**Kick-off memo: driverless vending vehicle**

An operator of refreshment services in parks and campuses wants a self-driving vending vehicle. This is a small four-wheeled electric van without a cab that brings chilled drinks to people, who serve themselves. The operator will own and run the fleet and pay for every repair, so its depot must be able to deal with wear and knocks using hand tools. We plan for 1,000 a year.

Targets:

- **Load:** 500 kg payload, with room for at least 200 half-litre bottles at 5 °C in 35 °C shade. All stock must be within reach, 0.6 to 1.4 m above the ground, and on sale from either side.
- **Size:** at most 2.8 m long, 1.4 m wide and 2.2 m high, over everything. Empty mass 510 kg, set by the operator's trailers.
- **Driving:** 18 km/h on the level, short 15% ramps fully laden, and speed cushions 50 mm high. It must turn within a 4.5 m radius, wall to wall.
- **Safety:** it must notice people on all sides. If its power fails, it must stop within 10 m on dry, level ground and stay put on a 20% slope.
- **Duty:** a ten-hour shift with 30 km of driving. One person must then have it ready for the next shift within ten minutes.
- **Supply:** the depots are equipped for 72 V, and the sites have agreed to a drive rated at 4.5 kW.
- **Weather:** outdoors all year, in rain and under a washing hose.

The factory cost aim is 24,000 euros per vehicle. All tooling together may cost 600,000 euros.

We build light utility vehicles and have a frame and sheet-metal shop. We have no press line for body panels, and none will be bought for this job.

## Design

## What the numbers ask for

My group estimate is 585 kg empty, above the 510 kg allowed, so I size for 585 + 500 = 1,085 kg, or 2.66 kN per wheel.

- A 20% slope pulls with 1,085 × 9.81 × 0.196 = 2.09 kN, which is 507 N m at a tyre radius of 243 mm.
- A 15% ramp with rolling drag takes 1.74 kN, or 422 N m.
- A 1 g stop against a bumper gives 10.6 kN.

## Design decisions

**1. Drinks above, battery between the axles.** A battery behind the cabinet would add its 606 mm to a 2.5 m vehicle and break the 2.8 m limit. Under the cabinet it costs no length. The shelves then lie at 718 and 1,014 mm, and the tallest bottle ends at 1,246 mm.

**2. Open shelves behind locked doors.** Dispensing spirals would need a motor for each lane, and the operator would pay for every jam. Instead, four hinged glass doors, two a side, unlock for the buyer, and cameras see what is taken. Eight shelves hold 8 × 4 bottles each, 256 in all. Foam 31.75 mm thick and low-emissivity double glazing hold the cold. The metal lining touches only foam, and ABS strips cover the aluminium frame.

**3. A welded frame of box tube.** A pressed shell needs the press line we lack. Most of the frame is S235 tube of 63.5 × 38.1 × 2.5 mm. The deck rails under the cabinet bend most where the rear dampers push up between their supports:

- Each damper carries 2.66 × 345 / 220 = 4.17 kN. Its upper eye lies 275 mm behind the bay's post, on a span of 585 mm, and is held by a cross member at 330 mm. That gives 4.17 × 310 / 585 × 330 = 729 N m.
- That is 89 MPa, and 213 MPa at full bump, where a damper carries about 10 kN, against a yield of 235 MPa.

**4. One motor with a differential.** Two hub motors would each need 211 N m at the wheel and a brake of their own, and would take every kerb blow. One 4.5 kW motor (20 N m, 60 N m peak) drives through 20:63 and 18:57 teeth, 9.98 in all.

- At 95% efficiency the peak is 569 N m against the 422 needed.
- 2,200 rpm gives 20 km/h.
- The last pinion carries 8.4 kN on teeth 28 mm wide, about 390 MPa, so the gears are case-hardened 16MnCr5.

**5. A brake that needs no power.** Springs close a 60 N m brake on the motor whenever its coil is dead. That gives 599 N m at the wheels against 507 on the slope. On the level it gives 2.27 m/s², so 6.8 m from 20 km/h. The rear calipers also park the vehicle: each needs about 4 kN and its spindle gives 10.

**6. Independent wheels, steered in front only.** Double wishbones in front and trailing arms behind give about 50 mm of travel each way. The rack's 67 mm on a 135 mm arm turns the wheels about 30°. The front corner then sweeps √(3.06² + 2.0²) = 3.7 m, so a second steered axle is not needed. Turning both laden tyres at rest takes about 73 N m each, or 1.25 kN at the rack, which is rated at 2.2 kN.

**7. Swap the battery, don't charge it.** Putting back 10 kWh in ten minutes takes 60 kW, over 800 A at 72 V. So the 13 kWh pack slides out sideways onto a trolley. About 100 kg on nylon strips needs some 200 N. Two swing clamps press it against rubber buffers, and their nuts need only three turns. The latch guards against theft, and its contact keeps the drive dead while the pack is unlatched.

**8. Vacuum-formed panels.** Moulds for every large panel would use up the tooling money at 1,000 a year. Nose, tail, roof, skirts and fenders are drawn from 3 mm ABS. Only the front fascia, with its lamp pods and ledge, is a large moulding. The roof grows about 5 mm over 40 K, so it has 3 mm of play at each end under rubber seals.

**9. Three lidars.** A single one on the roof, with beams 15° down, would miss the ground within 7 m. Two more stand at the front corners, 0.68 m up. Cameras and twelve ultrasonic sensors watch close by on all four sides.

**10. Stopping leaves the controls alive.** The contactor feeds only the inverter and the coil of the motor's brake. A 12 V converter and a backup battery each feed steering, brakes and controller through a diode.

## Cables and hoses

Leads cross the battery bay through grommets in the bulkheads. Brake hoses and wheel leads reach each wheel in free loops. The leads from the top of the sensor arch come down inside one of its legs. Each evaporator drains through the floor.

## Making

- **Frame:** tube sawn and drilled in jigs; brackets laser-cut and folded; welded, powder-coated and waxed inside.
- **Wishbones and trailing arms:** S355 plate and tube. **Knuckles:** investment-cast steel.
- **Wheels and gear cases:** A356, gravity die-cast and machined.
- **Cabinet:** 6063 tube and folded 5052 sheet.
- **Undertray and wheel-arch liners:** vacuum-formed HDPE.
- **Bought:** motor, differential, half shafts, hubs, brakes, dampers, rack, tyres, cell modules, cooler, lamps, sensors, computers, glass, locks and hinges.

## Assembly and service

1. Weld and coat the frame.
2. Hang the drive unit in three rubber bushes.
3. Fit rack, suspension, hubs and brakes.
4. Fit electrical boxes and cooler.
5. Build the cabinet, lower it onto the frame and bolt it from below in six places.
6. Fit nose, tail, bumpers, doors, roof and sensor arch.
7. Fit skirts, battery, hatch and undertray.
8. Fit the wheels and calibrate.

For service, the nose panel comes off on two hand nuts and opens up computers, fuses and condenser. The bumpers unbolt. Dowels bring a replaced lidar back to its angle.

## Check against the brief

- **500 kg payload:** the deck rail holds by calculation, with only a tenth in hand at full bump; the whole vehicle is to be tested. That is too little for a frame, so these rails must be S355: 355 / 213 = 1.67.
- **200 bottles:** met, 256.
- **5 °C in 35 °C shade:** to be tested.
- **Reach 0.6 to 1.4 m:** met, 0.72 to 1.25 m.
- **Either side:** partly met. Both sides have doors, but each side opens onto its own 128 bottles. The only touchscreen is on the left, and there is no card reader, so buyers pay by phone. The right side must get a touchscreen too; is the operator content if both sides stock the same drinks?
- **Size:** met, 2.50 m over the bumper edges, 1.19 m over the corner lidars and 1.96 m high.
- **510 kg empty:** missed by about 75 kg on the estimate. Can the operator carry the 100 kg pack apart from the trailer, which then bears about 485 kg? That is only 25 kg under the limit, so the first vehicle must be weighed.
- **18 km/h:** met, 20 km/h by gearing.
- **15% ramps:** met for short ones. The continuous 190 N m holds only about 6%.
- **50 mm cushions:** met, 84 mm under the belly at full bump, before tyre squash.
- **4.5 m radius:** met, 3.7 m.
- **Stop within 10 m:** 6.8 m plus the brake's delay, to be tested.
- **Hold on 20%:** met on dry ground, 599 against 507 N m. Only the rear wheels hold, so a wet slope is to be tested.
- **People on all sides:** to be tested. The rear has no low lidar. One must be added at the tail, so that a child behind a reversing vehicle is seen.
- **Ten hours and 30 km:** about 10 of 13 kWh by estimate, to be tested.
- **Ten-minute turnround:** to be tested.
- **72 V, 4.5 kW:** met.
- **Rain and hose:** to be tested.
- **Hand-tool repairs:** partly met, for bolted units. Fenders are bonded to skirts, so a cracked one means changing the whole side, and the roof must be cut free of its adhesive. Both must be screwed on instead, the roof with room to grow.
- **Cost and tooling:** not costed. The tube frame, formed panels and open shelves serve both.

Other weak spots: the differential is rated at 600 N m and sees 599 when the motor's brake closes. If it breaks, that brake holds nothing, so a stronger differential must be chosen for the jolt, perhaps in a larger gear case. The anti-roll bar reaches about 800 MPa at full opposite travel by estimate, but 42CrMo4 of this thickness yields at about 750. It must be made of hardened spring steel such as 51CrV4, which yields at about 1,200, and still needs a fatigue test.

I have yet to put these changes into the model below. It can't be released before the differential, the deck rails, the anti-roll bar and the rear lidar are settled.

design.py (build123d, millimetres) builds the pieces and their assembly, and ends with product, the parts list, where each made piece names the folder of its shop programs. Its other words: bodies: what moves as one, the first standing still; joins: how the copies of a body hold; joints: a tree, each at 0 in the pose drawn; stops: copies that meet at the end of a range; loops: pins that close a linkage; couples: gears, screws, belts and cables; rolls: how it runs on the floor; springs: their two ends; cables: drawn only; order: each copy with the way it comes from, and how far; show: about six seconds of the product at work; along: threaded on before the wire is fixed; carries: the load of its use; yearly: how many are made in a year; spec: the ratings, loads, sizes and flows of such a product; drives: what moves each axis; tools: tool points with their payload. Part 1 of 6:

FILE: design.py
"""Self-driving vending vehicle. The nose points to -x, and the selling side with the screen is -y."""

import math
from contextlib import contextmanager
from functools import cache

from build123d import *


# Stock thicknesses
FACING, THIN, SHEET, GAUGE, STRAP, PLATE, HEAVY, SLAB = 0.61, 0.91, 1.52, 1.9, 3.04, 4.76, 9.53, 12.7
BOND = 0.1  # glue line
EDGE_BREAK = 0.4  # chamfer on cut edges that a hand meets
ELASTIC, ELASTIC_W = 5, 10  # the beads that bond large plastic panels to metal; 40 K shears them by a third
SHEET_PLAY = 1  # a side, where large folded pieces go into each other
TIGHT, SEAT_FIT = 0.08, 0.02  # interference of pressed-in bought parts, and of ground seats

# Running gear
AXLE_X, HUB_Z, WHEEL_Y = 730, 243, 472.5
TYRE_W, RIM_W, RIM_R, BEAD_R, BEAD_GRIP = 155, 139.7, 182.2, 164.7, 3.2  # rim 13 x 5.5 J H2 to ISO 4000-2
SPOKES, SPOKE_PHASE = 8, {-1: 3, 1: -14}
STUD_CIRCLE, WHEEL_PILOT, WHEEL_SEAT_Y, WHEEL_BOSS = 100, 56, 481, 17  # wheel face PCD 4 x 100

# Body
HALF, ROOF, SHOULDER, EAVES, SILL, CHIN = 530, 1592, 200, 1432, 658, 205
SKIN, SEAM, DRAFT, SEAM_LAP, SEAM_CAP = 3, 2, 3, 7, 1.2
ROOF_PLAY, ROOF_HOLE = 3, 22  # room for the roof to grow, at each end and round the mast's spacers
DROOP_X, DROOP_R = 720, 700
NOSE_SEAM, TAIL_SEAM = 820, 864  # the shells meet the roof in a seam
NOSE = (NOSE_SEAM, 1233, 765, 3000, 540, 120)  # seam, tip, radius in plan, radius from the side, height of the tip, blend
TAIL = (TAIL_SEAM, 1056, 1900, 8500, 620, 90)  # tail face
BAND_X, BAND_Z, BAND_LEAN, BAND_END = -985, 735, 9, -185
PANEL_BASE, SURROUND_BASE, TAIL_BASE = 71, 53, -55  # the planes in which the panels' rims end
PANEL_STUD_Y, PANEL_STUD_Z, PANEL_SEAT = 280, (760, 1390), SKIN + 0.27  # the nose panel's hidden studs, and where nuts and sockets bear inside the shell
FASCIA_BACK, FASCIA_WALL = {NOSE: 1026, TAIL: 950}, {NOSE: 3.5, TAIL: SKIN}
LAMP_Y, LAMP_Z, LAMP_D, LAMP_FLOOR, LAMP_RIM, LAMP_SCREWS = 302, 486, 186, 1148, 1180, 82
LAMP_ROOT, LAMP_BLEND = 1060, 2  # where the lamp pods start inside the nose, and the radius at their roots
LEDGE_Z, LEDGE_R, LEDGE_OUT = 352, 60, 18
ARCH_X, ARCH_Z, ARCH_R, FLARE_R, FLARE_Y, FLARE_ROOT = 740, 255, 345, 384, 550, 400
FENDER = {-1: (12, 44, 88), 1: (23, 54, 84)}  # angle of the tip, angle where it starts to turn in, how far it turns in
FENDER_FOOT, LEG_DRAFT = 195, 2.6
ARCH_SEAM_X, GROOVE = 770, 0.8  # the seams across fenders and skirts over the wheels are grooves
LINER_R, LINER_RIM, LINER_OUT, LINER_FOOT, LINER_END = 362, 390, 440, 400, 265
PROP, PROP_WALL, PROP_ANGLES, PROP_SCREW_Y, PROP_PAST = 19.05, 1.5, (63, 117), 474, 18  # the fenders' stays
CLEAT, CLEAT_SPAN = 10, (81, 170)  # the strips that bond fender to skirt
SKIRT_FOOT, SKIRT_ROLL, SKIRT_IN, WING = 166, 85, 420, 12
HATCH_W, HATCH_H, HATCH_Z = 656, 280, 405  # battery hatch on the far side
HATCH_TOP, HATCH_HINGE_X, HATCH_SWING, CAM_LOCK_Z = HATCH_Z + HATCH_H / 2, 240, 105, 293
HATCH_PIN, NECK_R = (6, 18), 29  # the hidden hinges' pin lies behind the frame and above the opening
REBATE, FRAME_BACK, HATCH_SPONGE = 8, 2 * SKIN + BOND, 1.8  # how far the frame stands into the opening, and its back under the skirt's face
CAM_BARREL, CAM_FLATS, CAM_PLAY = 19, 16, 0.4  # the cam lock's double-D cut-out
SONAR_D, SONAR_Z, SONAR_PITCH = 20, 568, 294
SONAR_X = [SONAR_PITCH * (k - 1.5) for k in range(4)]
END_SONAR = {NOSE: (117, 492), TAIL: (240, 470)}
SPEAKER_X, SPEAKER_Z, GRILLE_D, CONE_D = -903, 749, 100, 86
TAIL_LAMP, HIGH_LAMP_Z, STOP_BUTTON, KEY_Z, RELEASE_Z = (350, 600), 1400, (360, 1150), 800, 1300
SWITCH_D, SWITCH_HOLE, NOTCH_D, NOTCH_AT = 22, 22.5, 3.3, 11.4  # cut-out with key notch to IEC 60947-5-1

# Sensors and roof
LIDAR_D, LIDAR_H, LIDAR_DOWELS = 109, 94, 44
CORNER_LIDAR, CORNER_TOP, STALK_TURN, STALK_Z, STALK_FROM, STALK_L = (-1094, 541), 729, 42, 751, 52, 64
STALK_D, STALK_HOLE, STALK_DOWELS = 22.225, 24, [(0, s * 7.8) for s in (-1, 1)]  # two dowels clock the stalk on its bracket
MAST_X, MAST_W, MAST_T, MAST_TOP, MAST_LEAN, MAST_FOOT_Y, MAST_BEND = -67, 190.5, 25.4, 1735, 34, 396, 80
MAST_SCREWS = [(MAST_X + dx, side * 316) for side in (-1, 1) for dx in (-55, 55)]
FOOT_HEEL, FOOT_WRAP, FOOT_BED, LEAD_ANGLE, LEAD_HOLE = 295, 28, 2, 20, 20  # the mast's feet wrap round the shoulders on gaskets; its leads pass under the far one
PLINTH_X, PLINTH_L, PLINTH_W, PLINTH_TOP, SNOUT_X, SNOUT_W = 0, 434, 284, 1820, -276, 160
TOP_LIDAR_X, PEDESTAL_TOP = -6, 1866
SCREEN_X, SCREEN_Y, SCREEN_Z, SCREEN_W, SCREEN_H, VESA = -48, -547, 1538, 294, 200, 75  # VESA 75
POD_W, POD_LOW, POD_HIGH, POD_FACE = 236, 648, 778, 238
EYE_X, EYE_Y, EYE_Z, EYE_DROP, EYE_TURN = 728, 546, 1480, 10, 22
EYE_GATE, GATE_WELL, GATE_SINK = 16, 8, 0.6  # the cowls' gate lies in a well under the glass
BAR_X, BAR_Z, BAR_R, BAR_HALF = {-1: -1272, 1: 1150}, 350, 3000, 500

# Frame
TUBE_A, TUBE_B, WALL, TUBE_CORNER = 63.5, 38.1, 2.5, 1.5
LOW_Z, LOW_Y, DECK_Z, DECK_Y = 140, 150, 583, 350
LOW_TOP, DECK_TOP = LOW_Z + TUBE_A, DECK_Z + TUBE_A
LOW_IN, LOW_OUT, DECK_IN, DECK_OUT = LOW_Y - TUBE_B / 2, LOW_Y + TUBE_B / 2, DECK_Y - TUBE_B / 2, DECK_Y + TUBE_B / 2
PIVOT_SPAN, REAR_POST_X, DECK_FRONT, DAMPER_CROSS_X = 110, 915, -1060, 660
TOWER_X = [-AXLE_X - PIVOT_SPAN, -AXLE_X + PIVOT_SPAN]
LOW_FRONT, FRAME_END = TOWER_X[0] - TUBE_A / 2, REAR_POST_X + TUBE_A / 2
WEEP, WEEP_IN = 8, 40  # the capped tubes drain through holes in their floors, and get cavity wax through them after coating
BAY_X, BAY_HALF, BAY_FLOOR = 330, 395, LOW_TOP + TUBE_A
BAY_IN, BAY_OUT = BAY_X - TUBE_B / 2, BAY_X + TUBE_B / 2
BUMPER_SHIM, ARM_LEAD = GAUGE, 20  # the arms pass between the horns with this much room a side, and their ends are mitred to lead in
BUMPER_ARM_Y, BUMPER_ARM, BUMPER_BOLTS, HORN_GAP = LOW_Y - TUBE_B - BUMPER_SHIM, 196, (132, 172), 114
EDGE_LEAD_Z = 11
CRUSH_D, CRUSH_HOLE, RACK_BOLT_Y = 15.875, 16, 75  # sleeves where bolts pass through box tube
DECK_SLEEVE, DECK_HOLE, PAD_WASHER, PAD_BOLT = 22.225, 22.5, 4, 90  # the cabinet's bolts float 3 each way in these sleeves
BACKER_D, BACKER_T = 20, 8  # blocks that give screws their bite in the skirts
TRAY_SCREW_X, CARRIER_SCREW_X = (-250, 250), (-200, 200)
LINER_SCREW_X, LINER_SCREW_Z = 125, DECK_Z + TUBE_A / 2
UNIT_Y, UNIT_Z, UNIT_HOLES = (-200, 0, 200), 410, (60, 75)
CHUTE_L, CHUTE_W, CHUTE_WALL, CHUTE_BACK, CHUTE_FOOT, CHUTE_MITRE = 114.3, 152.4, 1.5, DECK_FRONT - 2, 230, 15  # the condenser's air leaves through the chin
CHUTE_X = CHUTE_BACK - CHUTE_L / 2
PILOT, CLEAR, NUT_HOLE = 3.8, 5.5, 7  # holes for the 4.8 tapping screws, for M5 and for its rivet nut

# Suspension and steering
EYE, CLEVIS_W, SLEEVE_D, SLEEVE_L, BUSH_D, BUSH_L = 36, 40, 31.75, 44, 25, 51
PIVOT_Y, CLEVIS_GAP = LOW_OUT + EYE, BUSH_L + 0.6  # the longest bush enters the narrowest clevis; the bolt then draws the bare cheeks onto it
LOWER_BALL, UPPER_BALL, BALL_RISE, BALL_DROP, LUG = (387, 157), (368, 345), 21, 16, 16
SPIGOT_D, SPIGOT_THREAD, STUD_CONE = 25, 20, (12.2, 12.2 + LUG / 10)  # the ball studs sit in tapers of 1:10
STEER_ARM, RACK_X, RACK_BALL_Y, RACK_Z, RACK_TRAVEL = (135, 372, 275), -555, 205, 294, 67
HUB_FACE_Y, KNUCKLE_WEB, HUB_BORE, HUB_BOLTS, CALIPER_BOLTS = 436, 18, 74, 37, (76, 38)
CALIPER_PORT, SENSOR_AT, PARK_X, PARK_L = 109, (36, 66), 116, 66
TRAIL_X, TRAIL_Z, TRAIL_Y, TRAIL_END = BAY_OUT + EYE, LOW_TOP + TUBE_A / 2, (215, 364), 629
TRAIL_WALL, TRAIL_NOSE, RUNG_Z, FRONT_RUNG_X = 3, 22, TRAIL_Z - 8, 445
FRONT_DAMPER = ((315, LOWER_BALL[1] + BALL_RISE + HEAVY / 2 + EYE), (212, DECK_Z - EYE))
DAMPER_L, STROKE = math.dist(*FRONT_DAMPER), 33  # 50 each way at the wheel
REAR_DAMPER = (DAMPER_CROSS_X - TUBE_B / 2 - EYE, 265, RUNG_Z + TUBE_B / 2 + EYE)
SPRING_WIRE, SPRING_D, SPRING_FITTED, SPRING_SEAT = 11, 68, 210, 80
SPRING_RATE, SPRING_FREE = 75, SPRING_FITTED + STROKE + 5  # 375 N are left at full droop; the ride height is that with half the payload
LADEN_RATE = 120  # from the ride height on, the spring's close-wound coils lie shut
BUMP_SEAT, BUMP_L = SPRING_SEAT + SPRING_FITTED - 22, 30  # the bump stop joins in over the last 10 of the stroke
SWAY_D, SWAY_X, SWAY_Z, SWAY_TURN, SWAY_BEND = 20.637, LOW_FRONT - 18, 260, 45, 50  # the anti-roll bar, 13/16 inch; laden, the body leans 7 degrees per g
SWAY_FLAT, SWAY_TIP, SWAY_EYE = 36, 20, 16  # its flattened ends: length, stand-out past the eye, eye
SWAY_SEAT, SWAY_CLAMP_W, SWAY_BOLT_Z = LOW_FRONT - SWAY_X, 38, (SWAY_Z - 37, SWAY_Z + 37)
LINK_X, LINK_Y, CUSHION_D, CUSHION_H = 66, 295, 28, 16  # the bar's links stand on the lower wishbones, ahead of the axle
INNER_CV, OUTER_CV, SPLINE, SPLINE_TEETH, SPLINE_L = 108, 392, 24, 24, 28

# Gearbox, 9.98 to 1
FIRST_STAGE, FINAL_STAGE, BACKLASH = (2, 20, 63), (2.5, 18, 57), 0.12
LAY_RISE = FINAL_STAGE[0] * sum(FINAL_STAGE[1:]) / 2
MOTOR_RISE = LAY_RISE + FIRST_STAGE[0] * sum(FIRST_STAGE[1:]) / 2
CASE_ROOM, CASE_WALL, CASE_FACE, CASE_DRAFT = 53, 6, 76, 2
CASE_ROUNDS = ((0, 84), (LAY_RISE, 72), (MOTOR_RISE, 54))
CASE_BOLTS = [(s * x, z) for x, z in ((76, -51), (83, 70)) for s in (-1, 1)]
MOTOR_BOLTS = [(s * x, MOTOR_RISE + z) for x, z in ((66, -14), (32, 53)) for s in (-1, 1)]
MOUNT_X = REAR_POST_X - TUBE_A / 2 - EYE - AXLE_X
MOUNTS = ((-MOUNT_X, LOW_TOP + EYE - HUB_Z), (MOUNT_X, LOW_TOP + EYE - HUB_Z), (MOUNT_X, 190))
DIFF_BEARING, LAY_BEARING, SEAL_D, MOTOR_PILOT, MOTOR_SHAFT = (40, 68, 15), (20, 47, 14), 56, 60, 18
FINAL_W, FINAL_BORE, FINAL_BOLTS, FIRST_Y, FIRST_W, LAY_SEAT = 28, 84, 56, 31, 20, 25
PLUGS = (-62, MOTOR_RISE)
ROLLER_RACE, ROLLER_RIB, BALL_RACE, BALL_LAND = 13.25, 2.5, 23, 4.5
END_FLOAT, LEAD_IN, CASE_DOWELS = 0.4, 1, [(s * 98, MOUNTS[0][1] + 12) for s in (-1, 1)]  # each shaft floats between the seats' floors
SIDE_TEETH, SPIDER_TEETH, BEVEL_R, CROSS_PIN = 16, 10, 32, 12
SIDE_HUB, OIL_HOLE, OIL_HOLE_AT = 30, 8, 29  # the lip seals run on the side gears' hubs, and the cage is open to the oil bath

# Battery
PACK_W, PACK_L, PACK_H, PACK_Y, PACK_Z, RUNNER, RAIL = 606, 726, 241.5, 14, 279, 2, 2.28  # the latch drops in 3.7 before the pack meets its buffers
PACK_HEADROOM, RAIL_FLARE, FLARE_L = 3, 20, 22  # play under the upper guides; angle and length of the rails' lead-ins
JOIST_W, JOIST_H, MODULE_HOLES = 19.05, 12.7, (100, 110)
MODULE, MODULE_AT = (270, 290, 190), [(a * 142, 50 + b * 152) for a in (-1, 1) for b in (-1, 1)]
PLUG_Z, PACK_LOCK_Z, PACK_VENT = 400, 302, (-160, 470)
CLAMP_Y, CLAMP_W, CLAMP_REACH, BUFFER_X = PACK_Y + PACK_L / 2 + BOND + PLATE, 44, 45, 288  # two clamps press the pack against two rubber buffers

# Cabinet and doors
CAB_X, CAB_Y, CAB_Z, CAB_WALL, LIGHT_WALL, PAD = 820, 490, DECK_TOP + 2.5, 2.5, 1.5, 2.5  # frame and liner
LINTEL_Z, LINTEL_H, FOAM = 1320.5, 107.95, 31.75
CAB_FLOOR, CAB_TOP, CAB_IN = CAB_Z + TUBE_B, LINTEL_Z + LINTEL_H, CAB_Y - TUBE_B
POST_X, POST_Y = CAB_X - TUBE_B / 2, CAB_Y - TUBE_B / 2
ROOM_X, ROOM_L, ROOM_H = POST_X / 2, POST_X - TUBE_B, LINTEL_Z - CAB_FLOOR
SHELF_Z, SHELF_LIP, SHELF_DEEP, RIB, RIB_WALL, RIB_X = (718, 1014), 62, 368, 12.7, 1.5, 90
BEARER, BEARER_H, BEARER_T, BEARER_SCREWS = 28.6, 63.5, 3.2, (12, 48)
BREAKER, ROOM_Y, ROOM_BEND, CEILING_DROP = 4, CAB_IN - 8, 12, 30  # the metal lining ends short of the frame, which plastic breakers cover
DRAIN = (340, 400)  # where the evaporator's hose passes the floor
DOOR_W, DOOR_H, DOOR_T, DOOR_X, DOOR_Y, DOOR_Z = 812, 688, 26, 408, 526, 1006
WINDOW_W, WINDOW_H, WINDOW_OFF, HANDLE_OFF = 620, 510, 18, -340
HINGE_BAR, CLOSER_L, PANE_T, TAPE, STRIP_T = 22.225, 270, 17, 1.5, 0.5
LINING_AT = SHEET + HINGE_BAR + BOND  # the lining lies on the foam core and the hinge blocks, whatever the pane's thickness
HINGE_IN = SHEET + HINGE_BAR / 2
HINGE_X, HINGE_Y, DOOR_SWING = DOOR_X + DOOR_W / 2 - HINGE_IN, DOOR_Y - HINGE_IN, 100
DOOR_FOOT, DOOR_HEAD = DOOR_Z - DOOR_H / 2, DOOR_Z + DOOR_H / 2
STAY_AT, STAY_L = 90, 170
STAY_OPEN = STAY_AT * math.cos(math.radians(DOOR_SWING)) + math.sqrt(STAY_L ** 2 - (STAY_AT * math.sin(math.radians(DOOR_SWING))) ** 2)
LOCK_X, LOCK_THROW, LOCK_OUT, LATCH_W = 150, 12, HINGE_Y - CAB_Y, 14
LATCH = (LOCK_OUT - 4, LOCK_OUT + 5)  # the bolt's holding face, and its ramped one
JAMB, HOOP, HOOP_Y, HOOP_R, HOOP_FOOT, HOOP_H, REAR_HOOP_DROP = 44.45, 25.4, 508.5, 180, 680, 882, 9
LUG_Z = (800, 1270)
STRIP_Y, DOME_Y = 430, 390
PROBE = (-260, 60)  # where each compartment's air is measured
BOW_X, BOW_TOP, BOW_TOE = (-635, MAST_X, 635), ROOF - SKIN - ELASTIC, CAB_Y - 8

# Electrical boxes
SOCKET, SOCKET_AT, SOCKET_ROW = 12, 20, 24
SOCKETS = {"Computer": (220, 6, 40, 2), "Ethernet switch": (84, 8, 24, 1), "Vending computer": (84, 9, 24, 2), "Fuse box": (84, 4, 28, 2), "Small box": (84, 4, 28, 1),
           "Inverter": (200, 6, 26, 1), "Power box": (200, 6, 26, 2), "Converter": (200, 5, 27, 1), "Inertial unit": (200, 3, 40, 1)}  # height; sockets in a row, their pitch, rows
SUPPLY_H, SUPPLY_SOCKETS = 60, ("battery", "brakes", "steering", "converter", "controller", "driving bar", "key")  # on the supply box's lid, from the front
BOX_W, BOX_H, BOX_DEEP, BOX_DRAFT, BOX_FLANGE, BOX_GAP = 196, 194, 58, 1, 16, 2
GLAND_X, GLAND_Z, GLAND_D = (-74, -54, -25, -1, 25, 55, 75), (18, 37), 16  # the controller's sealed sockets, staggered
COIL_PLUG, LAMP_PLUG, STOP_PLUG, WHEEL_PLUG, SONAR_PLUG, CAN_PLUG, SUPPLY_PLUG = range(7)
BOARD_W, BOARD_H, BOARD_HOLE_D, BOARD_PLUG_Y, STANDOFF = 170, 100, 3.5, 32, 9
BOARD_PLUG_X = (-78, -56, *GLAND_X[2:])

# ---------------------------------------------------------------- common features

SIDES = (-1, 1)
CUT, KEEP = Mode.SUBTRACT, Mode.INTERSECT
X, Y, Z = Vector(1, 0, 0), Vector(0, 1, 0), Vector(0, 0, 1)


def sin(a):
    return math.sin(math.radians(a))


def cos(a):
    return math.cos(math.radians(a))


def tan(a):
    return math.tan(math.radians(a))


def across(y):
    """The sketch plane (x, z) at y; it faces -y."""
    return Plane.XZ.offset(-y)


def at(point, way=Z, x=None):
    """The place at a point, with its z along a direction."""
    return Plane(point, x_dir=x, z_dir=way).location


def block(xs, ys, zs, mode=Mode.ADD, r=0, along=Axis.Z):
    """A box between limits, its edges along one axis rounded."""
    (x0, x1), (y0, y1), (z0, z1) = sorted(xs), sorted(ys), sorted(zs)
    box = Solid.make_box(x1 - x0, y1 - y0, z1 - z0, Plane((x0, y0, z0)))
    add(box.fillet(r, box.edges().filter_by(along)) if r else box, mode=mode)


def boss(d, start, way, length, mode=Mode.ADD):
    add(Solid.make_cylinder(d / 2, length, Plane(start, z_dir=way)), mode=mode)


def holes(d, starts, way, depth):
    add([Solid.make_cylinder(d / 2, depth, Plane(p, z_dir=way)) for p in starts], mode=CUT)


def outline(points):
    """A face through corners (u, v) or (u, v, radius)."""
    face = Face(Wire.make_polygon([p[:2] for p in points]))
    for u, v, r in (p for p in points if len(p) == 3):
        face = face.fillet_2d(r, [face.vertices().sort_by_distance((u, v, 0))[0]])
    return face if face.normal_at().Z > 0 else -face


def turned(points, mode=Mode.ADD, place=Location()):
    """A profile of (radius, z) revolved about z."""
    add(place * Solid.revolve(Plane.XZ * outline(points), 360, Axis.Z), mode=mode)


def folded(points, t, r=None):
    """The section of a folded sheet: the points are one face, and the metal lies to their left."""
    r = r or t
    path = [Vector(p) for p in points]
    ways = [(b - a).normalized() for a, b in zip(path, path[1:])]
    face, back = [], []
    for p, u, v in zip(path, [ways[0], *ways], [*ways, ways[-1]]):
        q, turn = p + Z.cross(u + v) * (t / (1 + u.dot(v))), u.cross(v).Z
        near, far = ((), ()) if abs(turn) < 1e-6 else ((r + t,), (r,)) if turn > 0 else ((r,), (r + t,))
        face.append((p.X, p.Y, *near))
        back.append((q.X, q.Y, *far))
    return outline(face + back[::-1])


def rounded(w, h, r, u=0, v=0):
    return outline([(u + a * w / 2, v + b * h / 2, r) for a, b in ((-1, -1), (1, -1), (1, 1), (-1, 1))])


def box_section(w, h, wall):
    return rounded(w, h, TUBE_CORNER * wall) - rounded(w - 2 * wall, h - 2 * wall, (TUBE_CORNER - 1) * wall)


def pan(length, width, depth, t):
    """A sheet tray on z = 0 with four walls folded up."""
    for plane, a, b in ((Plane.XZ, length, width), (Plane.YZ, width, length)):
        extrude(plane * folded([(-a / 2, depth), (-a / 2, 0), (a / 2, 0), (a / 2, depth)], t), b / 2 - 2.5 * t, both=True)
    for a in SIDES:
        for b in SIDES:
            block((a * length, a * (length / 2 - 3 * t)), (b * width, b * (width / 2 - 3 * t)), (0, 3 * t), CUT)


# ---------------------------------------------------------------- skin

BAND = Plane((BAND_X, 0, BAND_Z), x_dir=-Y, z_dir=(-cos(BAND_LEAN), 0, sin(BAND_LEAN)))


@cache
def hull(end, t):
    """The solid form of nose or tail, t under its surface. Both are drawn pointing to -x."""
    seam, tip, plan_r, side_r, level, blend = end
    with BuildPart() as dome:
        with BuildSketch(Plane.XY.offset(level)) as plan:
            r, a = plan_r - t, math.degrees(math.asin((HALF + 50) / plan_r))
            with BuildLine():
                ends = [(plan_r - tip - r * cos(a), s * r * sin(a)) for s in SIDES]
                Bezier(ends[0], (plan_r - tip - r / cos(a), 0), ends[1], weights=[1, cos(a), 1])  # a true arc
                Polyline(ends[1], (-600, ends[1][1]), (-600, ends[0][1]), ends[0])
            make_face()
        axis = Axis((side_r - tip, 0, level), Y)
        revolve(plan.sketch.rotate(axis, -15), axis, 45)
    with BuildPart() as part:
        with BuildSketch(Plane.XZ):
            with BuildLine():
                top = CenterArc((-DROOP_X, ROOF - DROOP_R), DROOP_R - t, 90, 62)
                Polyline(top @ 1, *[(x, CHIN + t - (x + seam) * tan(DRAFT)) for x in ((top @ 1).X, -DROOP_X)], top @ 0)
            make_face()
        extrude(amount=HALF + 70, both=True)
        taper = [(-x, s * (HALF - t - (x - seam) * tan(DRAFT))) for x, s in ((700, -1), (700, 1), (1400, 1), (1400, -1))]
        extrude(outline(taper), ROOF + 10, mode=KEEP)
        corners = part.edges().filter_by(lambda e: abs((e @ 0).X - (e @ 1).X) > 100).sort_by(Axis.Z)
        fillet(corners[2:], SHOULDER - t)
        fillet(part.edges().filter_by(lambda e: abs((e @ 0).X - (e @ 1).X) > 100).sort_by(Axis.Z)[:2], blend + 20 - t)
        add(dome.part, mode=KEEP)
        fillet(part.faces().filter_by(GeomType.PLANE, reverse=True).sort_by(SortBy.AREA)[-1].edges(), blend - t)
    return part.part


def on_end(end, y, z, out=0):
    """The place on the face of nose or tail at (y, z), its z pointing outward."""
    _, tip, plan_r, side_r, level, _ = end
    yaw = math.asin(y / plan_r)
    reach = side_r - plan_r * (1 - math.cos(yaw))
    pitch = math.asin((z - level) / reach)
    normal = Vector(-math.cos(yaw) * math.cos(pitch), math.sin(yaw), math.cos(yaw) * math.sin(pitch))
    return Plane(Vector(side_r - tip - reach * math.cos(pitch), y, z) + normal * out, x_dir=Z.cross(normal), z_dir=normal)


def on_cheek(side, out=0):
    """The place of a speaker on the flat cheek of the nose."""
    normal = Vector(-sin(DRAFT), side * cos(DRAFT), 0)
    return Plane(Vector(SPEAKER_X, side * (HALF + (SPEAKER_X + NOSE_SEAM) * tan(DRAFT)), SPEAKER_Z) + normal * out, x_dir=Z, z_dir=normal)


def on_stalk(side, inward=0):
    """A place on the axis of a corner lidar's stalk, measured from the lidar's axis; its z points inward."""
    way = Vector(cos(STALK_TURN), -side * sin(STALK_TURN), 0)
    return Plane(Vector(CORNER_LIDAR[0], side * CORNER_LIDAR[1], STALK_Z) + way * inward, x_dir=Z, z_dir=way)


def pierce(d, planes, reach=12, frame=Plane.XY):
    """Holes square through a skin."""
    add([frame.to_local_coords(Solid.make_cylinder(d / 2, 2 * reach, p.offset(-reach))) for p in planes], mode=CUT)


def lamp_lead(side):
    return Plane(BAND.from_local_coords((-side * 517, 240, 30)), z_dir=(-0.34, side * 0.94, 0.05))


def lidar_lead(side):
    return on_stalk(side, 74).shift_origin(on_stalk(side, 74).origin - Z * 42)


def nose_corner_holes(frame=Plane.XY):
    pierce(STALK_HOLE, [on_stalk(s, 74) for s in SIDES], 20, frame)
    pierce(8, [way(s) for s in SIDES for way in (lamp_lead, lidar_lead)], 20, frame)


def shell_of(end):
    add(hull(end, 0))
    block((-1300, -end[0] - SEAM / 2), (-600, 600), (SILL + SEAM / 2, ROOF + 10), KEEP)
    add(hull(end, SKIN), mode=CUT)


def service_opening():
    """Seen from the front, as (y, z): behind the tinted panel it lays open computers, fuses, condenser and camera"""
    half = [(350, 810, 60), (350, 1250, 60), (120, 1522, 30)]
    return outline(half + [(-y, z, r) for y, z, r in half[::-1]])


def panel_studs(level):
    return [on_end(NOSE, s * PANEL_STUD_Y, PANEL_STUD_Z[level]) for s in SIDES]


def make_nose_shell():
    with BuildPart() as part:
        shell_of(NOSE)
        extrude(Plane.YZ * service_opening(), -1300, mode=CUT)
        pierce(CONE_D, [Plane(on_cheek(s).origin, z_dir=Y * s) for s in SIDES])
        pierce(25, panel_studs(0) + panel_studs(1))
        nose_corner_holes()
    return part.part


def tail_fittings():
    return [on_end(TAIL, s * STOP_BUTTON[0], STOP_BUTTON[1]) for s in SIDES] + [on_end(TAIL, 0, z) for z in (KEY_Z, RELEASE_Z, HIGH_LAMP_Z)]


def key_notches():
    return [p.shift_origin(p.origin + p.y_dir * NOTCH_AT) for p in tail_fittings()[:-1]]


def tail_lamps():
    return [on_end(TAIL, s * TAIL_LAMP[0], TAIL_LAMP[1]) for s in SIDES]


def make_tail_shell():
    with BuildPart() as part:
        shell_of(TAIL)
        pierce(25, tail_fittings())
    return part.part


def pillow(foot, waist, head, low, high, r_low, r_high):
    """A symmetric outline of four arcs: the side through foot, waist and head, the bottom through low, the top through high."""
    with BuildSketch() as sketch:
        with BuildLine():
            for s in SIDES:
                ThreePointArc(*[(s * u, v) for u, v in (foot, waist, head)])
            for (u, v), middle in ((foot, low), (head, high)):
                ThreePointArc((-u, v), (0, middle), (u, v))
        make_face()
        fillet([v for v in sketch.vertices() if abs(v.Y - head[1]) < 1], r_high)
        fillet([v for v in sketch.vertices() if abs(v.Y - foot[1]) < 1], r_low)
    face = sketch.face()
    return face if face.normal_at().Z > 0 else -face


def grown(face, by):
    return Face(face.outer_wire().offset_2d(by))


@cache
def panel_line():
    return pillow((458, -22), (493, 350), (446, 738), -85, 786, 130, 185)


@cache
def band_line():
    return pillow((456, -260), (508, 350), (472, 772), -300, 817, 20, 200)


@cache
def surround_line():
    """Inside the band, down to the belt line over the headlamps."""
    with BuildSketch() as sketch:
        add(grown(band_line(), -1))
        with Locations((0, 1480 - 191)):
            Circle(1480, mode=KEEP)
    return sketch.face()


def overlay(base, keep=None, cut=()):
    """A panel that lies on the nose shell, in the frame of the band."""
    add(BAND.to_local_coords(hull(NOSE, -BOND - SKIN)))
    if keep:
        extrude(Pos(0, 0, base) * keep, 300, Z, mode=KEEP)
    else:
        block((-600, 600), (BAND_END, 900), (base, 300), KEEP)
    for face in cut:
        extrude(face, 300, Z, both=True, mode=CUT)
    add(BAND.to_local_coords(hull(NOSE, -BOND)), mode=CUT)


def pod_opening():
    return rounded(170, 76, 20, 0, 712)


def make_nose_panel():
    with BuildPart() as part:
        overlay(PANEL_BASE, panel_line(), [pod_opening()])
    return part.part


def make_panel_seal():
    """It lines the service opening, and the panel squeezes it by 1.1."""
    with BuildPart() as part:
        extrude(Plane.YZ * (grown(service_opening(), -BOND) - grown(service_opening(), -6)), 1300, -X)
        add(hull(NOSE, -1.2), mode=KEEP)
        add(hull(NOSE, SKIN), mode=CUT)
    return part.part


def make_panel_stud():
    """The lower two are threaded; the upper two are plain pegs."""
    with BuildPart() as part:
        turned([(0, 0), (10, 0), (10, 1.5), (2.5, 1.5), (2.5, 13.5), (2, 14), (0, 14)])
    return part.part


def make_panel_nut():
    with BuildPart() as part:
        turned([(2.5, 0), (20, 0), (20, 2.5), (10, 2.5), (10, 10), (2.5, 10)])
    return part.part


def make_stud_socket():
    return ring(4.6, 40, 6)


def make_nose_surround():
    with BuildPart() as part:
        overlay(SURROUND_BASE, surround_line(), [grown(panel_line(), 1)])
        nose_corner_holes(BAND)
    return part.part


def make_nose_band():
    with BuildPart() as part:
        overlay(0, cut=[band_line()])
        nose_corner_holes(BAND)
    return part.part


TAIL_FACE = on_end(TAIL, 0, 1000)


def tail_line():
    return rounded(860, 930, 90)


def make_tail_panel():
    with BuildPart() as part:
        add(TAIL_FACE.to_local_coords(hull(TAIL, -BOND - SKIN)))
        extrude(Pos(0, 0, TAIL_BASE) * tail_line(), 100, mode=KEEP)
        add(TAIL_FACE.to_local_coords(hull(TAIL, -BOND)), mode=CUT)
        pierce(NOTCH_D, key_notches(), frame=TAIL_FACE)
        pierce(SWITCH_HOLE, tail_fittings() + tail_lamps(), frame=TAIL_FACE)
    return part.part


@cache
def fascia_form(end, t):
    """The lower nose or tail, t under its surface: in front with the ledge behind the bar and the two lamp pods."""
    _, tip, plan_r, _, _, _ = end
    with BuildPart() as part:
        add(hull(end, t))
        if end == NOSE:
            axis = Axis((plan_r - tip, 0, 0), Z)
            ledge = Face(Wire.make_circle(LEDGE_R - t, Plane((LEDGE_R - LEDGE_OUT - tip + 6, 0, LEDGE_Z), x_dir=X, z_dir=Y)))
            revolve(ledge.rotate(axis, -36), axis, 72)
            fillet(part.edges().sort_by_distance((-tip, 0, LEDGE_Z + LEDGE_R))[0], 2 * LAMP_BLEND + t)
            pods = [at((0, s * LAMP_Y, LAMP_Z), -X, -Y * s) for s in SIDES]
            r, moat, blend = LAMP_D / 2, LAMP_RIM - 9 - t, LAMP_BLEND + t
            flank = lambda x, *corner: (r + 30 - t - 10 * (x - LAMP_ROOT) / (LAMP_RIM - t - LAMP_ROOT) - 0.05, x, *corner)
            for pod in pods:  # each pod's root is blended into nose, ledge and moat; the blends end just under its flank
                turned([(0, LAMP_ROOT), flank(LAMP_ROOT), flank(LAMP_RIM + 70), (0, LAMP_RIM + 70)], place=pod)
            fillet(part.faces().filter_by(GeomType.CONE).edges().filter_by(GeomType.BSPLINE), blend)
            for pod in pods:
                turned([(0, LAMP_FLOOR - 12), (r + 12, LAMP_FLOOR - 12), (r + 12, moat + blend), flank(moat + blend), flank(moat, blend), (r + 26 + 0.36 * t, moat),
                        (r + 136 + 0.36 * t, LAMP_RIM + 81 - t), (0, LAMP_RIM + 81)], CUT, pod)
                turned([(0, LAMP_ROOT), (r + 30 - t, LAMP_ROOT), (r + 20 - t, LAMP_RIM - t, 7 - t), (r + 5 + t, LAMP_RIM - t, 5 - t), (r + 3 + t, LAMP_FLOOR - t, 3 + t), (0, LAMP_FLOOR - t)], place=pod)
            if t:  # on the back, where the moats run out into the ledge
                fillet([part.edges().sort_by_distance((-tip, s * (LAMP_Y - r), LEDGE_Z))[0] for s in SIDES], LAMP_BLEND)
    return part.part


@cache
def fascia_line(end):
    """Seen from the end, as (y, z): the fascia narrows between the fenders."""
    wide, middle, narrow = {NOSE: ((522, 556), (427, 434), (383, 330)), TAIL: ((530, 600), (470, 568), (383, 547))}[end]
    with BuildSketch() as sketch:
        with BuildLine():
            for s in SIDES:
                ThreePointArc(*[(s * y, z) for y, z in (wide, middle, narrow)])
            Polyline(wide, (wide[0], SILL + 30), (-wide[0], SILL + 30), (-wide[0], wide[1]))
            Polyline(narrow, (narrow[0], CHIN - 30), (-narrow[0], CHIN - 30), (-narrow[0], narrow[1]))
        make_face()
        fillet([v for v in sketch.vertices() if abs(v.Y - narrow[1]) < 1], 14)
    return sketch.face()


def fascia_openings(end):
    arms = [rounded(54, 54, 11, s * BUMPER_ARM_Y, BAR_Z) for s in SIDES]
    lamps = [Face(Wire.make_circle(70, Plane((s * LAMP_Y, LAMP_Z)))) for s in SIDES]
    outlet = rounded(CHUTE_W + 12, 110, 11, 0, CHIN)  # for the air chute, under the bumper
    return arms + [*lamps, outlet] * (end == NOSE)


def lamp_screws(side):
    return [Vector(FASCIA_WALL[NOSE] - LAMP_FLOOR, side * LAMP_Y + LAMP_SCREWS * sin(a), LAMP_Z + LAMP_SCREWS * cos(a)) for a in (0, 120, 240)]


def end_sonars(end):
    return [on_end(end, s * END_SONAR[end][0], END_SONAR[end][1]) for s in SIDES]


def fascia(end):
    with BuildPart() as part:
        add(fascia_form(end, 0))
        block((-1300, -FASCIA_BACK[end]), (-600, 600), (0, SILL - SEAM / 2), KEEP)
        extrude(Plane.YZ * fascia_line(end), 1300, -X, mode=KEEP)
        add(fascia_form(end, FASCIA_WALL[end]), mode=CUT)
        extrude([Plane.YZ * f for f in fascia_openings(end)], 1300, -X, mode=CUT)
        pierce(SONAR_D, end_sonars(end))
        if end == NOSE:
            holes(5.5, lamp_screws(-1) + lamp_screws(1), -X, 2 * SKIN)
        else:
            pierce(25, tail_lamps())
    return part.part


def make_front_fascia():
    return fascia(NOSE)


def make_rear_fascia():
    return fascia(TAIL)


@cache
def roof_form(t):
    with BuildPart() as part:
        with BuildSketch(Plane.XZ):
            with BuildLine():
                a, b = [CenterArc((s * DROOP_X, ROOF - DROOP_R), DROOP_R - t, 90, -s * 20) for s in SIDES]
                Line(a @ 0, b @ 0)
                Polyline(a @ 1, ((a @ 1).X, EAVES - 150), ((b @ 1).X, EAVES - 150), b @ 1)
            make_face()
        extrude(amount=HALF - t, both=True)
        fillet([e for e in part.edges() if abs(e.center().Y) > 1 and e.center().Z > ROOF - 30], SHOULDER - t)
    return part.part


def on_eye(end, side):
    """The face of a corner camera: it looks outward, down and toward the doors."""
    way = Vector(-end * sin(EYE_TURN) * cos(EYE_DROP), side * cos(EYE_TURN) * cos(EYE_DROP), -sin(EYE_DROP))
    return Plane((end * EYE_X, side * EYE_Y, EYE_Z), x_dir=Z.cross(way), z_dir=way)


def screen_slot(out=0):
    return rounded(150 + 2 * out, 24 + 2 * out, 11 + out, SCREEN_X + 12, -CAB_Y - 2)


def on_shoulder(angle, out=0):
    """A place on the roof's far shoulder under the mast, at an angle from the top."""
    normal = Vector(0, sin(angle), cos(angle))
    return Plane(Vector(MAST_X, HALF - SHOULDER, ROOF - SHOULDER) + normal * (SHOULDER + out), x_dir=X, z_dir=normal)


def eye_leads():
    return [Plane(on_eye(e, s).offset(-52).origin, z_dir=(0, s * 0.9, 0.43)) for e in SIDES for s in SIDES]


def make_roof():
    with BuildPart() as part:
        add(roof_form(0))
        block((SEAM / 2 + ROOF_PLAY - NOSE_SEAM, TAIL_SEAM - ROOF_PLAY - SEAM / 2), (-600, 600), (EAVES, ROOF + 10), KEEP)
        add(roof_form(SKIN), mode=CUT)
        extrude(screen_slot(), ROOF + 10, Z, mode=CUT)
        pierce(LEAD_HOLE, [on_shoulder(LEAD_ANGLE)])
        holes(ROOF_HOLE, [(x, y, ROOF) for x, y in MAST_SCREWS], -Z, 2 * SKIN)
        pierce(12, eye_leads())
    return part.part


def seam_seal(end):
    """A T of rubber in the seam, drawn like its shell: one lap is bonded to the roof, the other slides on the shell"""
    x, stem, wide, high = ROOF_PLAY - end[0], SEAM / 2 - BOND, (-600, 600), (EAVES, ROOF + 10)
    with BuildPart() as part:
        add(roof_form(-SEAM_CAP))
        block((x - ROOF_PLAY - SEAM_LAP, x + SEAM_LAP), wide, high, KEEP)
        add(roof_form(SKIN), mode=CUT)
        for under, s in ((roof_form(-BOND), 1), (hull(end, 0.3), -1)):
            add(split(under, Plane((x + s * stem, 0, 0), z_dir=X * s), mode=Mode.PRIVATE), mode=CUT)
    return part.part


def make_front_seam_seal():
    return seam_seal(NOSE)


def make_rear_seam_seal():
    return seam_seal(TAIL)


def eaves_seal(side):
    """A T of rubber along the roof's edge: one lap is bonded to the roof, the stem presses on the headers, and the other lap drips clear of them"""
    xs, top, lap = (ROOF_PLAY + SEAM_LAP - NOSE_SEAM, TAIL_SEAM - SEAM_LAP - ROOF_PLAY), CAB_TOP + SHEET - 0.3, 5
    stem = [(DOOR_Y - 8, top), (DOOR_Y, top), (DOOR_Y, top - lap), (DOOR_Y + SEAM_CAP, top - lap), (DOOR_Y + SEAM_CAP, EAVES), (DOOR_Y - 8, EAVES)]
    with BuildPart() as part:
        add(roof_form(-SEAM_CAP))
        block(xs, (side * CAB_Y, side * HALF), (EAVES, EAVES + lap), KEEP)
        add(roof_form(-BOND), mode=CUT)
        extrude(Plane.YZ.offset(xs[0]) * outline([(side * y, z) for y, z in stem]), xs[1] - xs[0], X)
    return part.part


def make_left_eaves_seal():
    return eaves_seal(-1)


def make_right_eaves_seal():
    return eaves_seal(1)


WING_ROOT = SKIRT_IN - (SKIRT_FOOT - LOW_Z) / tan(WING)


def on_wing(x, side, out=0):
    """The place of a screw where the undertray laps the skirt; its z points down and out."""
    normal = Vector(0, side * sin(WING), -cos(WING))
    return Plane(Vector(x, side * (SKIRT_IN + 18), SKIRT_FOOT + 18 * tan(WING)) + normal * out, z_dir=normal)


@cache
def skirt_form(t, side):
    """The lower side, t under its surface: it rolls under at the foot, and follows nose and tail at its tips."""
    with BuildPart() as part:
        foot = lambda y: SKIRT_FOOT + t / cos(WING) + (y - SKIRT_IN) * tan(WING)
        section = [(SKIRT_IN - 20, foot(SKIRT_IN - 20)), (HALF - t, foot(HALF - t), SKIRT_ROLL - t), (HALF - t, SILL + 20), (SKIRT_IN - 20, SILL + 20)]
        extrude(Plane.YZ * outline([(side * y, *rest) for y, *rest in section]), 1040, both=True)
        for end, seam, knee, turn, r in ((-1, NOSE_SEAM, 1010, 38, 120), (1, TAIL_SEAM, 958, 60, 90)):
            y = HALF - t - (knee - seam) * tan(DRAFT)
            x = knee - t * tan(turn / 2)
            tip = [(seam - 40, HALF - t + 40 * tan(DRAFT)), (x, y, r - t), (x + 150, y - 150 * tan(turn)), (x + 150, HALF + 20)]
            extrude(outline([(end * u, side * v, *rest) for u, v, *rest in tip]), 800, mode=CUT)
    return part.part


@cache
def skirt_line():
    """Seen from the side, as (x, z)."""
    band = lambda z: (BAND_X + SEAM + (z - BAND_Z) * tan(BAND_LEAN), z)
    front, rear = SEAM - FASCIA_BACK[NOSE], FASCIA_BACK[TAIL] - SEAM
    with BuildSketch() as sketch:
        add(outline([band(SILL + 30), band(BAND_Z + (front - BAND_X - SEAM) / tan(BAND_LEAN)), (front, 120), (rear, 120), (rear, SILL + 30)]))
        with Locations(*[(e * (ARCH_X + 3 * cos(60)), ARCH_Z - 3 * sin(60)) for e in SIDES]):
            Circle(FLARE_R + 3 + (FLARE_Y - HALF + SKIN) * tan(LEG_DRAFT) + BOND, mode=CUT)
    return sketch.face()


def hatch_line():
    return rounded(HATCH_W, HATCH_H, 12, 0, HATCH_Z)


def arch_seam(form, x, side, zs):
    """The groove's room, outside a form that is sunk by its depth."""
    with BuildPart() as part:
        block((x - SEAM / 2, x + SEAM / 2), (side * (HALF - 10), side * 600), zs)
        add(Pos(0, -side * GROOVE) * form, mode=CUT)
    return part.part


SKIRT_SEAM, FENDER_SEAM = (ARCH_Z + FLARE_R - 5, SILL + 2), (ARCH_R - 5, FLARE_R - 8)


def skirt(side):
    with BuildPart() as part:
        add(skirt_form(0, side))
        block((-1100, 1100), (side * SKIRT_IN, side * 600), (0, SILL - SEAM / 2), KEEP)
        extrude(Plane.XZ * skirt_line(), 600, Y * side, mode=KEEP)
        add(skirt_form(SKIN, side), mode=CUT)
        holes(SONAR_D, [(x, side * HALF, SONAR_Z) for x in SONAR_X], -Y * side, 2 * SKIN)
        pierce(3.6, [on_wing(x, side) for x in TRAY_SCREW_X])
        add([arch_seam(skirt_form(0, side), e * ARCH_SEAM_X, side, SKIRT_SEAM) for e in SIDES], mode=CUT)
        if side > 0:
            extrude(Plane.XZ * hatch_line(), 600, Y, mode=CUT)
    return part.part


def make_left_skirt():
    return skirt(-1)


def make_right_skirt():
    return skirt(1)


@cache
def fender_form(end, side, t):
    """A wheel arch's flare about its own centre, t under its surface. It turns in at the tip, and with the skirt at the foot."""
    tip, start, sweep = FENDER[end]
    drop = lambda a: sweep * (max(start - a, 0) / (start - tip)) ** 2 + 26 * (max(a - 172, 0) / 18) ** 2
    with BuildPart() as part:
        sections = []
        for k in range(31):
            a = tip - 3 + k * (196 - tip) / 30
            slope = (drop(a + 0.5) - drop(a - 0.5)) / math.radians(ARCH_R + 15)
            crest = FLARE_Y - drop(a) - t * math.hypot(1, slope)
            leg = lambda y: FLARE_R - t + (FLARE_Y - y) * tan(LEG_DRAFT)
            root, inner = FLARE_ROOT - 10 - t, ARCH_R - 30 - t
            radial = Vector(end * cos(a), 0, sin(a))
            plane = Plane((0, 0, 0), x_dir=radial, z_dir=radial.cross(Y * side))
            sections.append(plane * outline([(inner - 15, root), (leg(root), root), (leg(crest), crest, 22 - t), (inner, crest)]))
        loft(sections)
    return part.part


@cache
def fender_line(end):
    """Seen from the side, about the arch's centre: the lip, and the cut across the tip."""
    point = lambda r, a: (end * r * cos(a), r * sin(a))
    tip = FENDER[end][0]
    with BuildSketch() as sketch:
        with BuildLine():
            for r in (ARCH_R, FLARE_R + 40):
                ThreePointArc(point(r, tip), point(r, 90), point(r, 192))
            for a in (tip, 192):
                Line(point(ARCH_R, a), point(FLARE_R + 40, a))
        make_face()
    return sketch.face()


def fender(end, side):
    with BuildPart() as part:
        extrude(across(side * FLARE_ROOT) * fender_line(end), 200, Y * side)
        block((-500, 500), (-600, 600), (FENDER_FOOT - ARCH_Z, 500), KEEP)
        add(fender_form(end, side, 0), mode=KEEP)
        add(fender_form(end, side, SKIN), mode=CUT)
        add(arch_seam(fender_form(end, side, 0), end * (ARCH_SEAM_X - ARCH_X), side, FENDER_SEAM), mode=CUT)
        pierce(CLEAR, fender_screws(end, side), 5)
    return part.part


def make_front_left_fender():
    return fender(-1, -1)


def make_front_right_fender():
    return fender(-1, 1)


def make_rear_left_fender():
    return fender(1, -1)


def make_rear_right_fender():
    return fender(1, 1)


def on_leg(end, side, angle, out=0):
    """The place of a screw on the outside of a fender's leg, about the arch's centre; its x runs outboard along the leg."""
    radial = Vector(end * cos(angle), 0, sin(angle))
    point = radial * (FLARE_R + (FLARE_Y - PROP_SCREW_Y) * tan(LEG_DRAFT)) + Y * (side * PROP_SCREW_Y)
    return Plane(point, x_dir=Y * (side * cos(LEG_DRAFT)) - radial * sin(LEG_DRAFT), z_dir=radial * cos(LEG_DRAFT) + Y * (side * sin(LEG_DRAFT))).offset(out)


def fender_screws(end, side):
    return [on_leg(end, side, a) for a in PROP_ANGLES]


PROP_ROOT = (DECK_OUT - PROP_SCREW_Y - PROP / 2 * sin(LEG_DRAFT)) / cos(LEG_DRAFT)


def make_fender_stay():
    """Along x, with its screw at x = 0; it is mitred to stand on the deck rail."""
    with BuildPart() as part:
        tube("X", PROP_ROOT - 2, PROP_PAST, PROP, PROP, PROP_WALL)
        split(bisect_by=Plane((PROP_ROOT, 0, 0), z_dir=(1, 0, tan(LEG_DRAFT))))
        holes(NUT_HOLE, [(0, 0, -PROP / 2)], Z, PROP_WALL)
    return part.part


CLEAT_Y = HALF - SKIN - BOND - CLEAT


def make_arch_cleat():
    """It lies in the corner behind the skirt and round the fender's leg; drawn about the arch's centre, with its middle on +x."""
    r, half = FLARE_R + (FLARE_Y - CLEAT_Y) * tan(LEG_DRAFT), (CLEAT_SPAN[1] - CLEAT_SPAN[0]) / 2
    with BuildPart() as part:
        revolve((Plane.XZ * outline([(r, 0), (r + CLEAT, 0), (r + CLEAT, CLEAT), (r, CLEAT)])).rotate(Axis.Z, -half), Axis.Z, 2 * half)
    return part.part


@cache
def pod_form(t):
    """The front camera's pod in the frame of the band, t under its surface; its face is upright."""
    height, middle = POD_HIGH - POD_LOW, (POD_HIGH + POD_LOW) / 2
    with BuildPart() as part:
        loft([Pos(0, 0, POD_FACE + 20 - back) * rounded(POD_W - 2 * t + 2 * back * tan(8), height - 2 * t + 2 * back * tan(3), 22 - t, 0, middle) for back in (0, 130 + t)])
        split(bisect_by=pod_face().offset(-t), keep=Keep.BOTTOM)
        if t:
            fillet(part.faces().sort_by(Axis.Z)[-1].edges(), t / 2)
    return part.part


def pod_face():
    return Plane((0, (POD_HIGH + POD_LOW) / 2, POD_FACE), x_dir=X, z_dir=(0, -sin(BAND_LEAN), cos(BAND_LEAN)))


def pod_window():
    return Solid.make_loft([(Pos(0, 0, POD_FACE + z) * rounded(170 - z / 5, 76 - z / 5, 16, 0, 712)).outer_wire() for z in (-14, 14)])


def pod_seat():
    return BAND.to_local_coords(hull(NOSE, -2 * BOND - SKIN))


def make_camera_pod():
    with BuildPart() as part:
        add(pod_form(0))
        add([pod_form(SKIN), pod_window()], mode=CUT)
        add(pod_seat(), mode=CUT)
    return part.part


def make_pod_glass():
    with BuildPart() as part:
        extrude(rounded(POD_W - 8, POD_HIGH - POD_LOW - 6, 17), 3)
    return part.part

@cache
def eye_form(t):
    """A corner camera's cowl behind its face, t under its surface."""
    with BuildPart() as part:
        loft([Pos(0, 0, -back) * rounded(56 - 2 * t + 2 * back * tan(3), 50 - 2 * t + 2 * back * tan(2), 12 - t) for back in (t, 150 + t)])
        if t:
            fillet(part.faces().sort_by(Axis.Z)[-1].edges(), t / 2)
        else:
            turned([(0, -GATE_SINK), (GATE_WELL / 2 - GATE_SINK, -GATE_SINK), (GATE_WELL / 2, 0), (0, 0)], CUT, Pos(EYE_GATE, 0))
    return part.part


def eye_seat(hand):
    return on_eye(hand, -1).to_local_coords(roof_form(-BOND))


def eye_window():
    return Solid.make_cylinder(8, 3 * SKIN, Plane.XY.offset(-2 * SKIN))


def eye_cowl(hand):
    with BuildPart() as part:
        add(eye_form(0))
        add([eye_form(SKIN), eye_window()], mode=CUT)
        add(eye_seat(hand), mode=CUT)
    return part.part


def make_left_hand_cowl():
    return eye_cowl(-1)


def make_right_hand_cowl():
    return eye_cowl(1)


def indicator(side):
    """An amber LED strip lamp that follows the band, in the band's frame."""
    with BuildPart() as part:
        extrude(Plane.YZ * rounded(208, 42, 10, 238, 30), 600, -X * side)
        add(BAND.to_local_coords(hull(NOSE, -SKIN - 5)), mode=KEEP)
        add(pod_seat(), mode=CUT)
    return part.part


def make_left_indicator():
    return indicator(-1)


def make_right_indicator():
    return indicator(1)


PLINTH_Z = MAST_TOP + STRAP


def plinth_line(t):
    """The plinth in plan, t inside its foot."""
    front, back, wide, snout = PLINTH_X - PLINTH_L / 2 + t, PLINTH_X + PLINTH_L / 2 - t, PLINTH_W / 2 - t, SNOUT_W / 2 - t
    half = [(SNOUT_X + t, snout, 20 - t), (front, snout, 12 + t), (front, wide, 46 - t), (back, wide, 70 - t)]
    return outline(half + [(x, -y, r) for x, y, r in half[::-1]])


@cache
def plinth_form(t):
    with BuildPart() as part:
        loft([Pos(0, 0, z) * plinth_line(t + (z - PLINTH_Z) * tan(DRAFT)) for z in (PLINTH_Z - 10, PLINTH_TOP - t)])
        fillet(part.edges().group_by(Axis.Z)[-1], 10 - t)
    return part.part


def plinth_windows(out=0):
    """The places of the four dark windows: front, back, left, right."""
    z = PLINTH_Z + 46
    spots = ((SNOUT_X, 0, -X), (PLINTH_X + PLINTH_L / 2, 0, X), (TOP_LIDAR_X, -PLINTH_W / 2, -Y), (TOP_LIDAR_X, PLINTH_W / 2, Y))
    return [Plane(Vector(x, y, z) - way * (46 * tan(DRAFT)), x_dir=Z.cross(way), z_dir=way * cos(DRAFT) + Z * sin(DRAFT)).offset(out) for x, y, way in spots]


def make_plinth():
    with BuildPart() as part:
        add(plinth_form(0))
        split(bisect_by=Plane.XY.offset(PLINTH_Z + BOND))
        add(plinth_form(SKIN), mode=CUT)
        holes(POST_HOLE, [(TOP_LIDAR_X, 0, PLINTH_TOP)], -Z, SKIN)
        holes(10, [(TOP_LIDAR_X + 118, 0, PLINTH_TOP)], -Z, SKIN)
        pierce(16, plinth_windows(), 6)
    return part.part


# ---------------------------------------------------------------- frame


def tube(axis, a, b, w, h, wall=WALL):
    """Box tube along an axis from a to b; w lies along the next axis."""
    plane = {"X": Plane.YZ, "Y": Plane.ZX, "Z": Plane.XY}[axis]
    extrude(plane.offset(a) * box_section(w, h, wall), b - a, plane.z_dir)


def plain_tube(*sizes):
    with BuildPart() as part:
        tube(*sizes)
    return part.part


def weep_holes(way, start, end):
    """One near each end of a tube that stands on edge."""
    holes(WEEP, [way * u - Z * (TUBE_A / 2) for u in (start + WEEP_IN, end - WEEP_IN)], Z, TUBE_A / 2)


def make_low_rail():
    with BuildPart() as part:
        tube("X", LOW_FRONT, FRAME_END, TUBE_B, TUBE_A)
        weep_holes(X, LOW_FRONT, FRAME_END)
        holes(NUT_HOLE, [(x, 0, -TUBE_A / 2) for x in TRAY_SCREW_X], Z, WALL)
    return part.part


def make_deck_rail():
    with BuildPart() as part:
        tube("X", DECK_FRONT, FRAME_END, TUBE_B, TUBE_A)
        weep_holes(X, DECK_FRONT, FRAME_END)
        holes(DECK_HOLE, [(x, 0, -TUBE_A / 2) for x in (-POST_X, 0, POST_X)], Z, TUBE_A)
        holes(NUT_HOLE, [(x, 0, -TUBE_A / 2) for x in CARRIER_SCREW_X], Z, WALL)
        holes(NUT_HOLE, [(e * ARCH_X + s * LINER_SCREW_X, -TUBE_B / 2, 0) for e in SIDES for s in SIDES], Y, TUBE_B)
    return part.part


def make_deck_cross():
    return plain_tube("Y", -DECK_IN, DECK_IN, TUBE_B, TUBE_A)


def make_nose_cross():
    """It carries only the cooler's tray."""
    return plain_tube("Y", -DECK_IN, DECK_IN, TUBE_B, TUBE_A, LIGHT_WALL)


def make_tie_tube():
    return plain_tube("Y", -LOW_IN, LOW_IN, TUBE_A, TUBE_B)


def make_rack_cross():
    with BuildPart() as part:
        tube("Y", -LOW_IN, LOW_IN, TUBE_B, TUBE_A)
        holes(CRUSH_HOLE, [(-TUBE_A / 2, s * RACK_BOLT_Y, 0) for s in SIDES], X, TUBE_A)
    return part.part


def make_bay_cross():
    with BuildPart() as part:
        tube("Y", -BAY_HALF, BAY_HALF, TUBE_A, TUBE_B)
        weep_holes(Y, -BAY_HALF, BAY_HALF)
    return part.part


def make_tower_post():
    return plain_tube("Z", LOW_TOP, DECK_Z, TUBE_A, TUBE_B)


def make_front_post():
    with BuildPart() as part:
        tube("Z", LOW_TOP, DECK_Z, TUBE_A, TUBE_B)
        holes(CRUSH_HOLE, [(-TUBE_A / 2, 0, z) for z in SWAY_BOLT_Z], X, TUBE_A)
    return part.part


def make_tower_beam():
    return plain_tube("X", TUBE_A / 2 - PIVOT_SPAN, PIVOT_SPAN - TUBE_A / 2, TUBE_A, TUBE_B)


def make_bay_post():
    return plain_tube("Z", BAY_FLOOR, DECK_Z, TUBE_B, TUBE_B)


def make_lock_post():
    with BuildPart() as part:
        tube("Z", BAY_FLOOR, DECK_Z, TUBE_B, TUBE_B)
        holes(NUT_HOLE, [(0, TUBE_B / 2, PACK_LOCK_Z + s * 22) for s in SIDES], -Y, WALL)
        holes(DECK_HOLE, [(0, TUBE_B / 2, PLUG_Z)], -Y, TUBE_B)
    return part.part
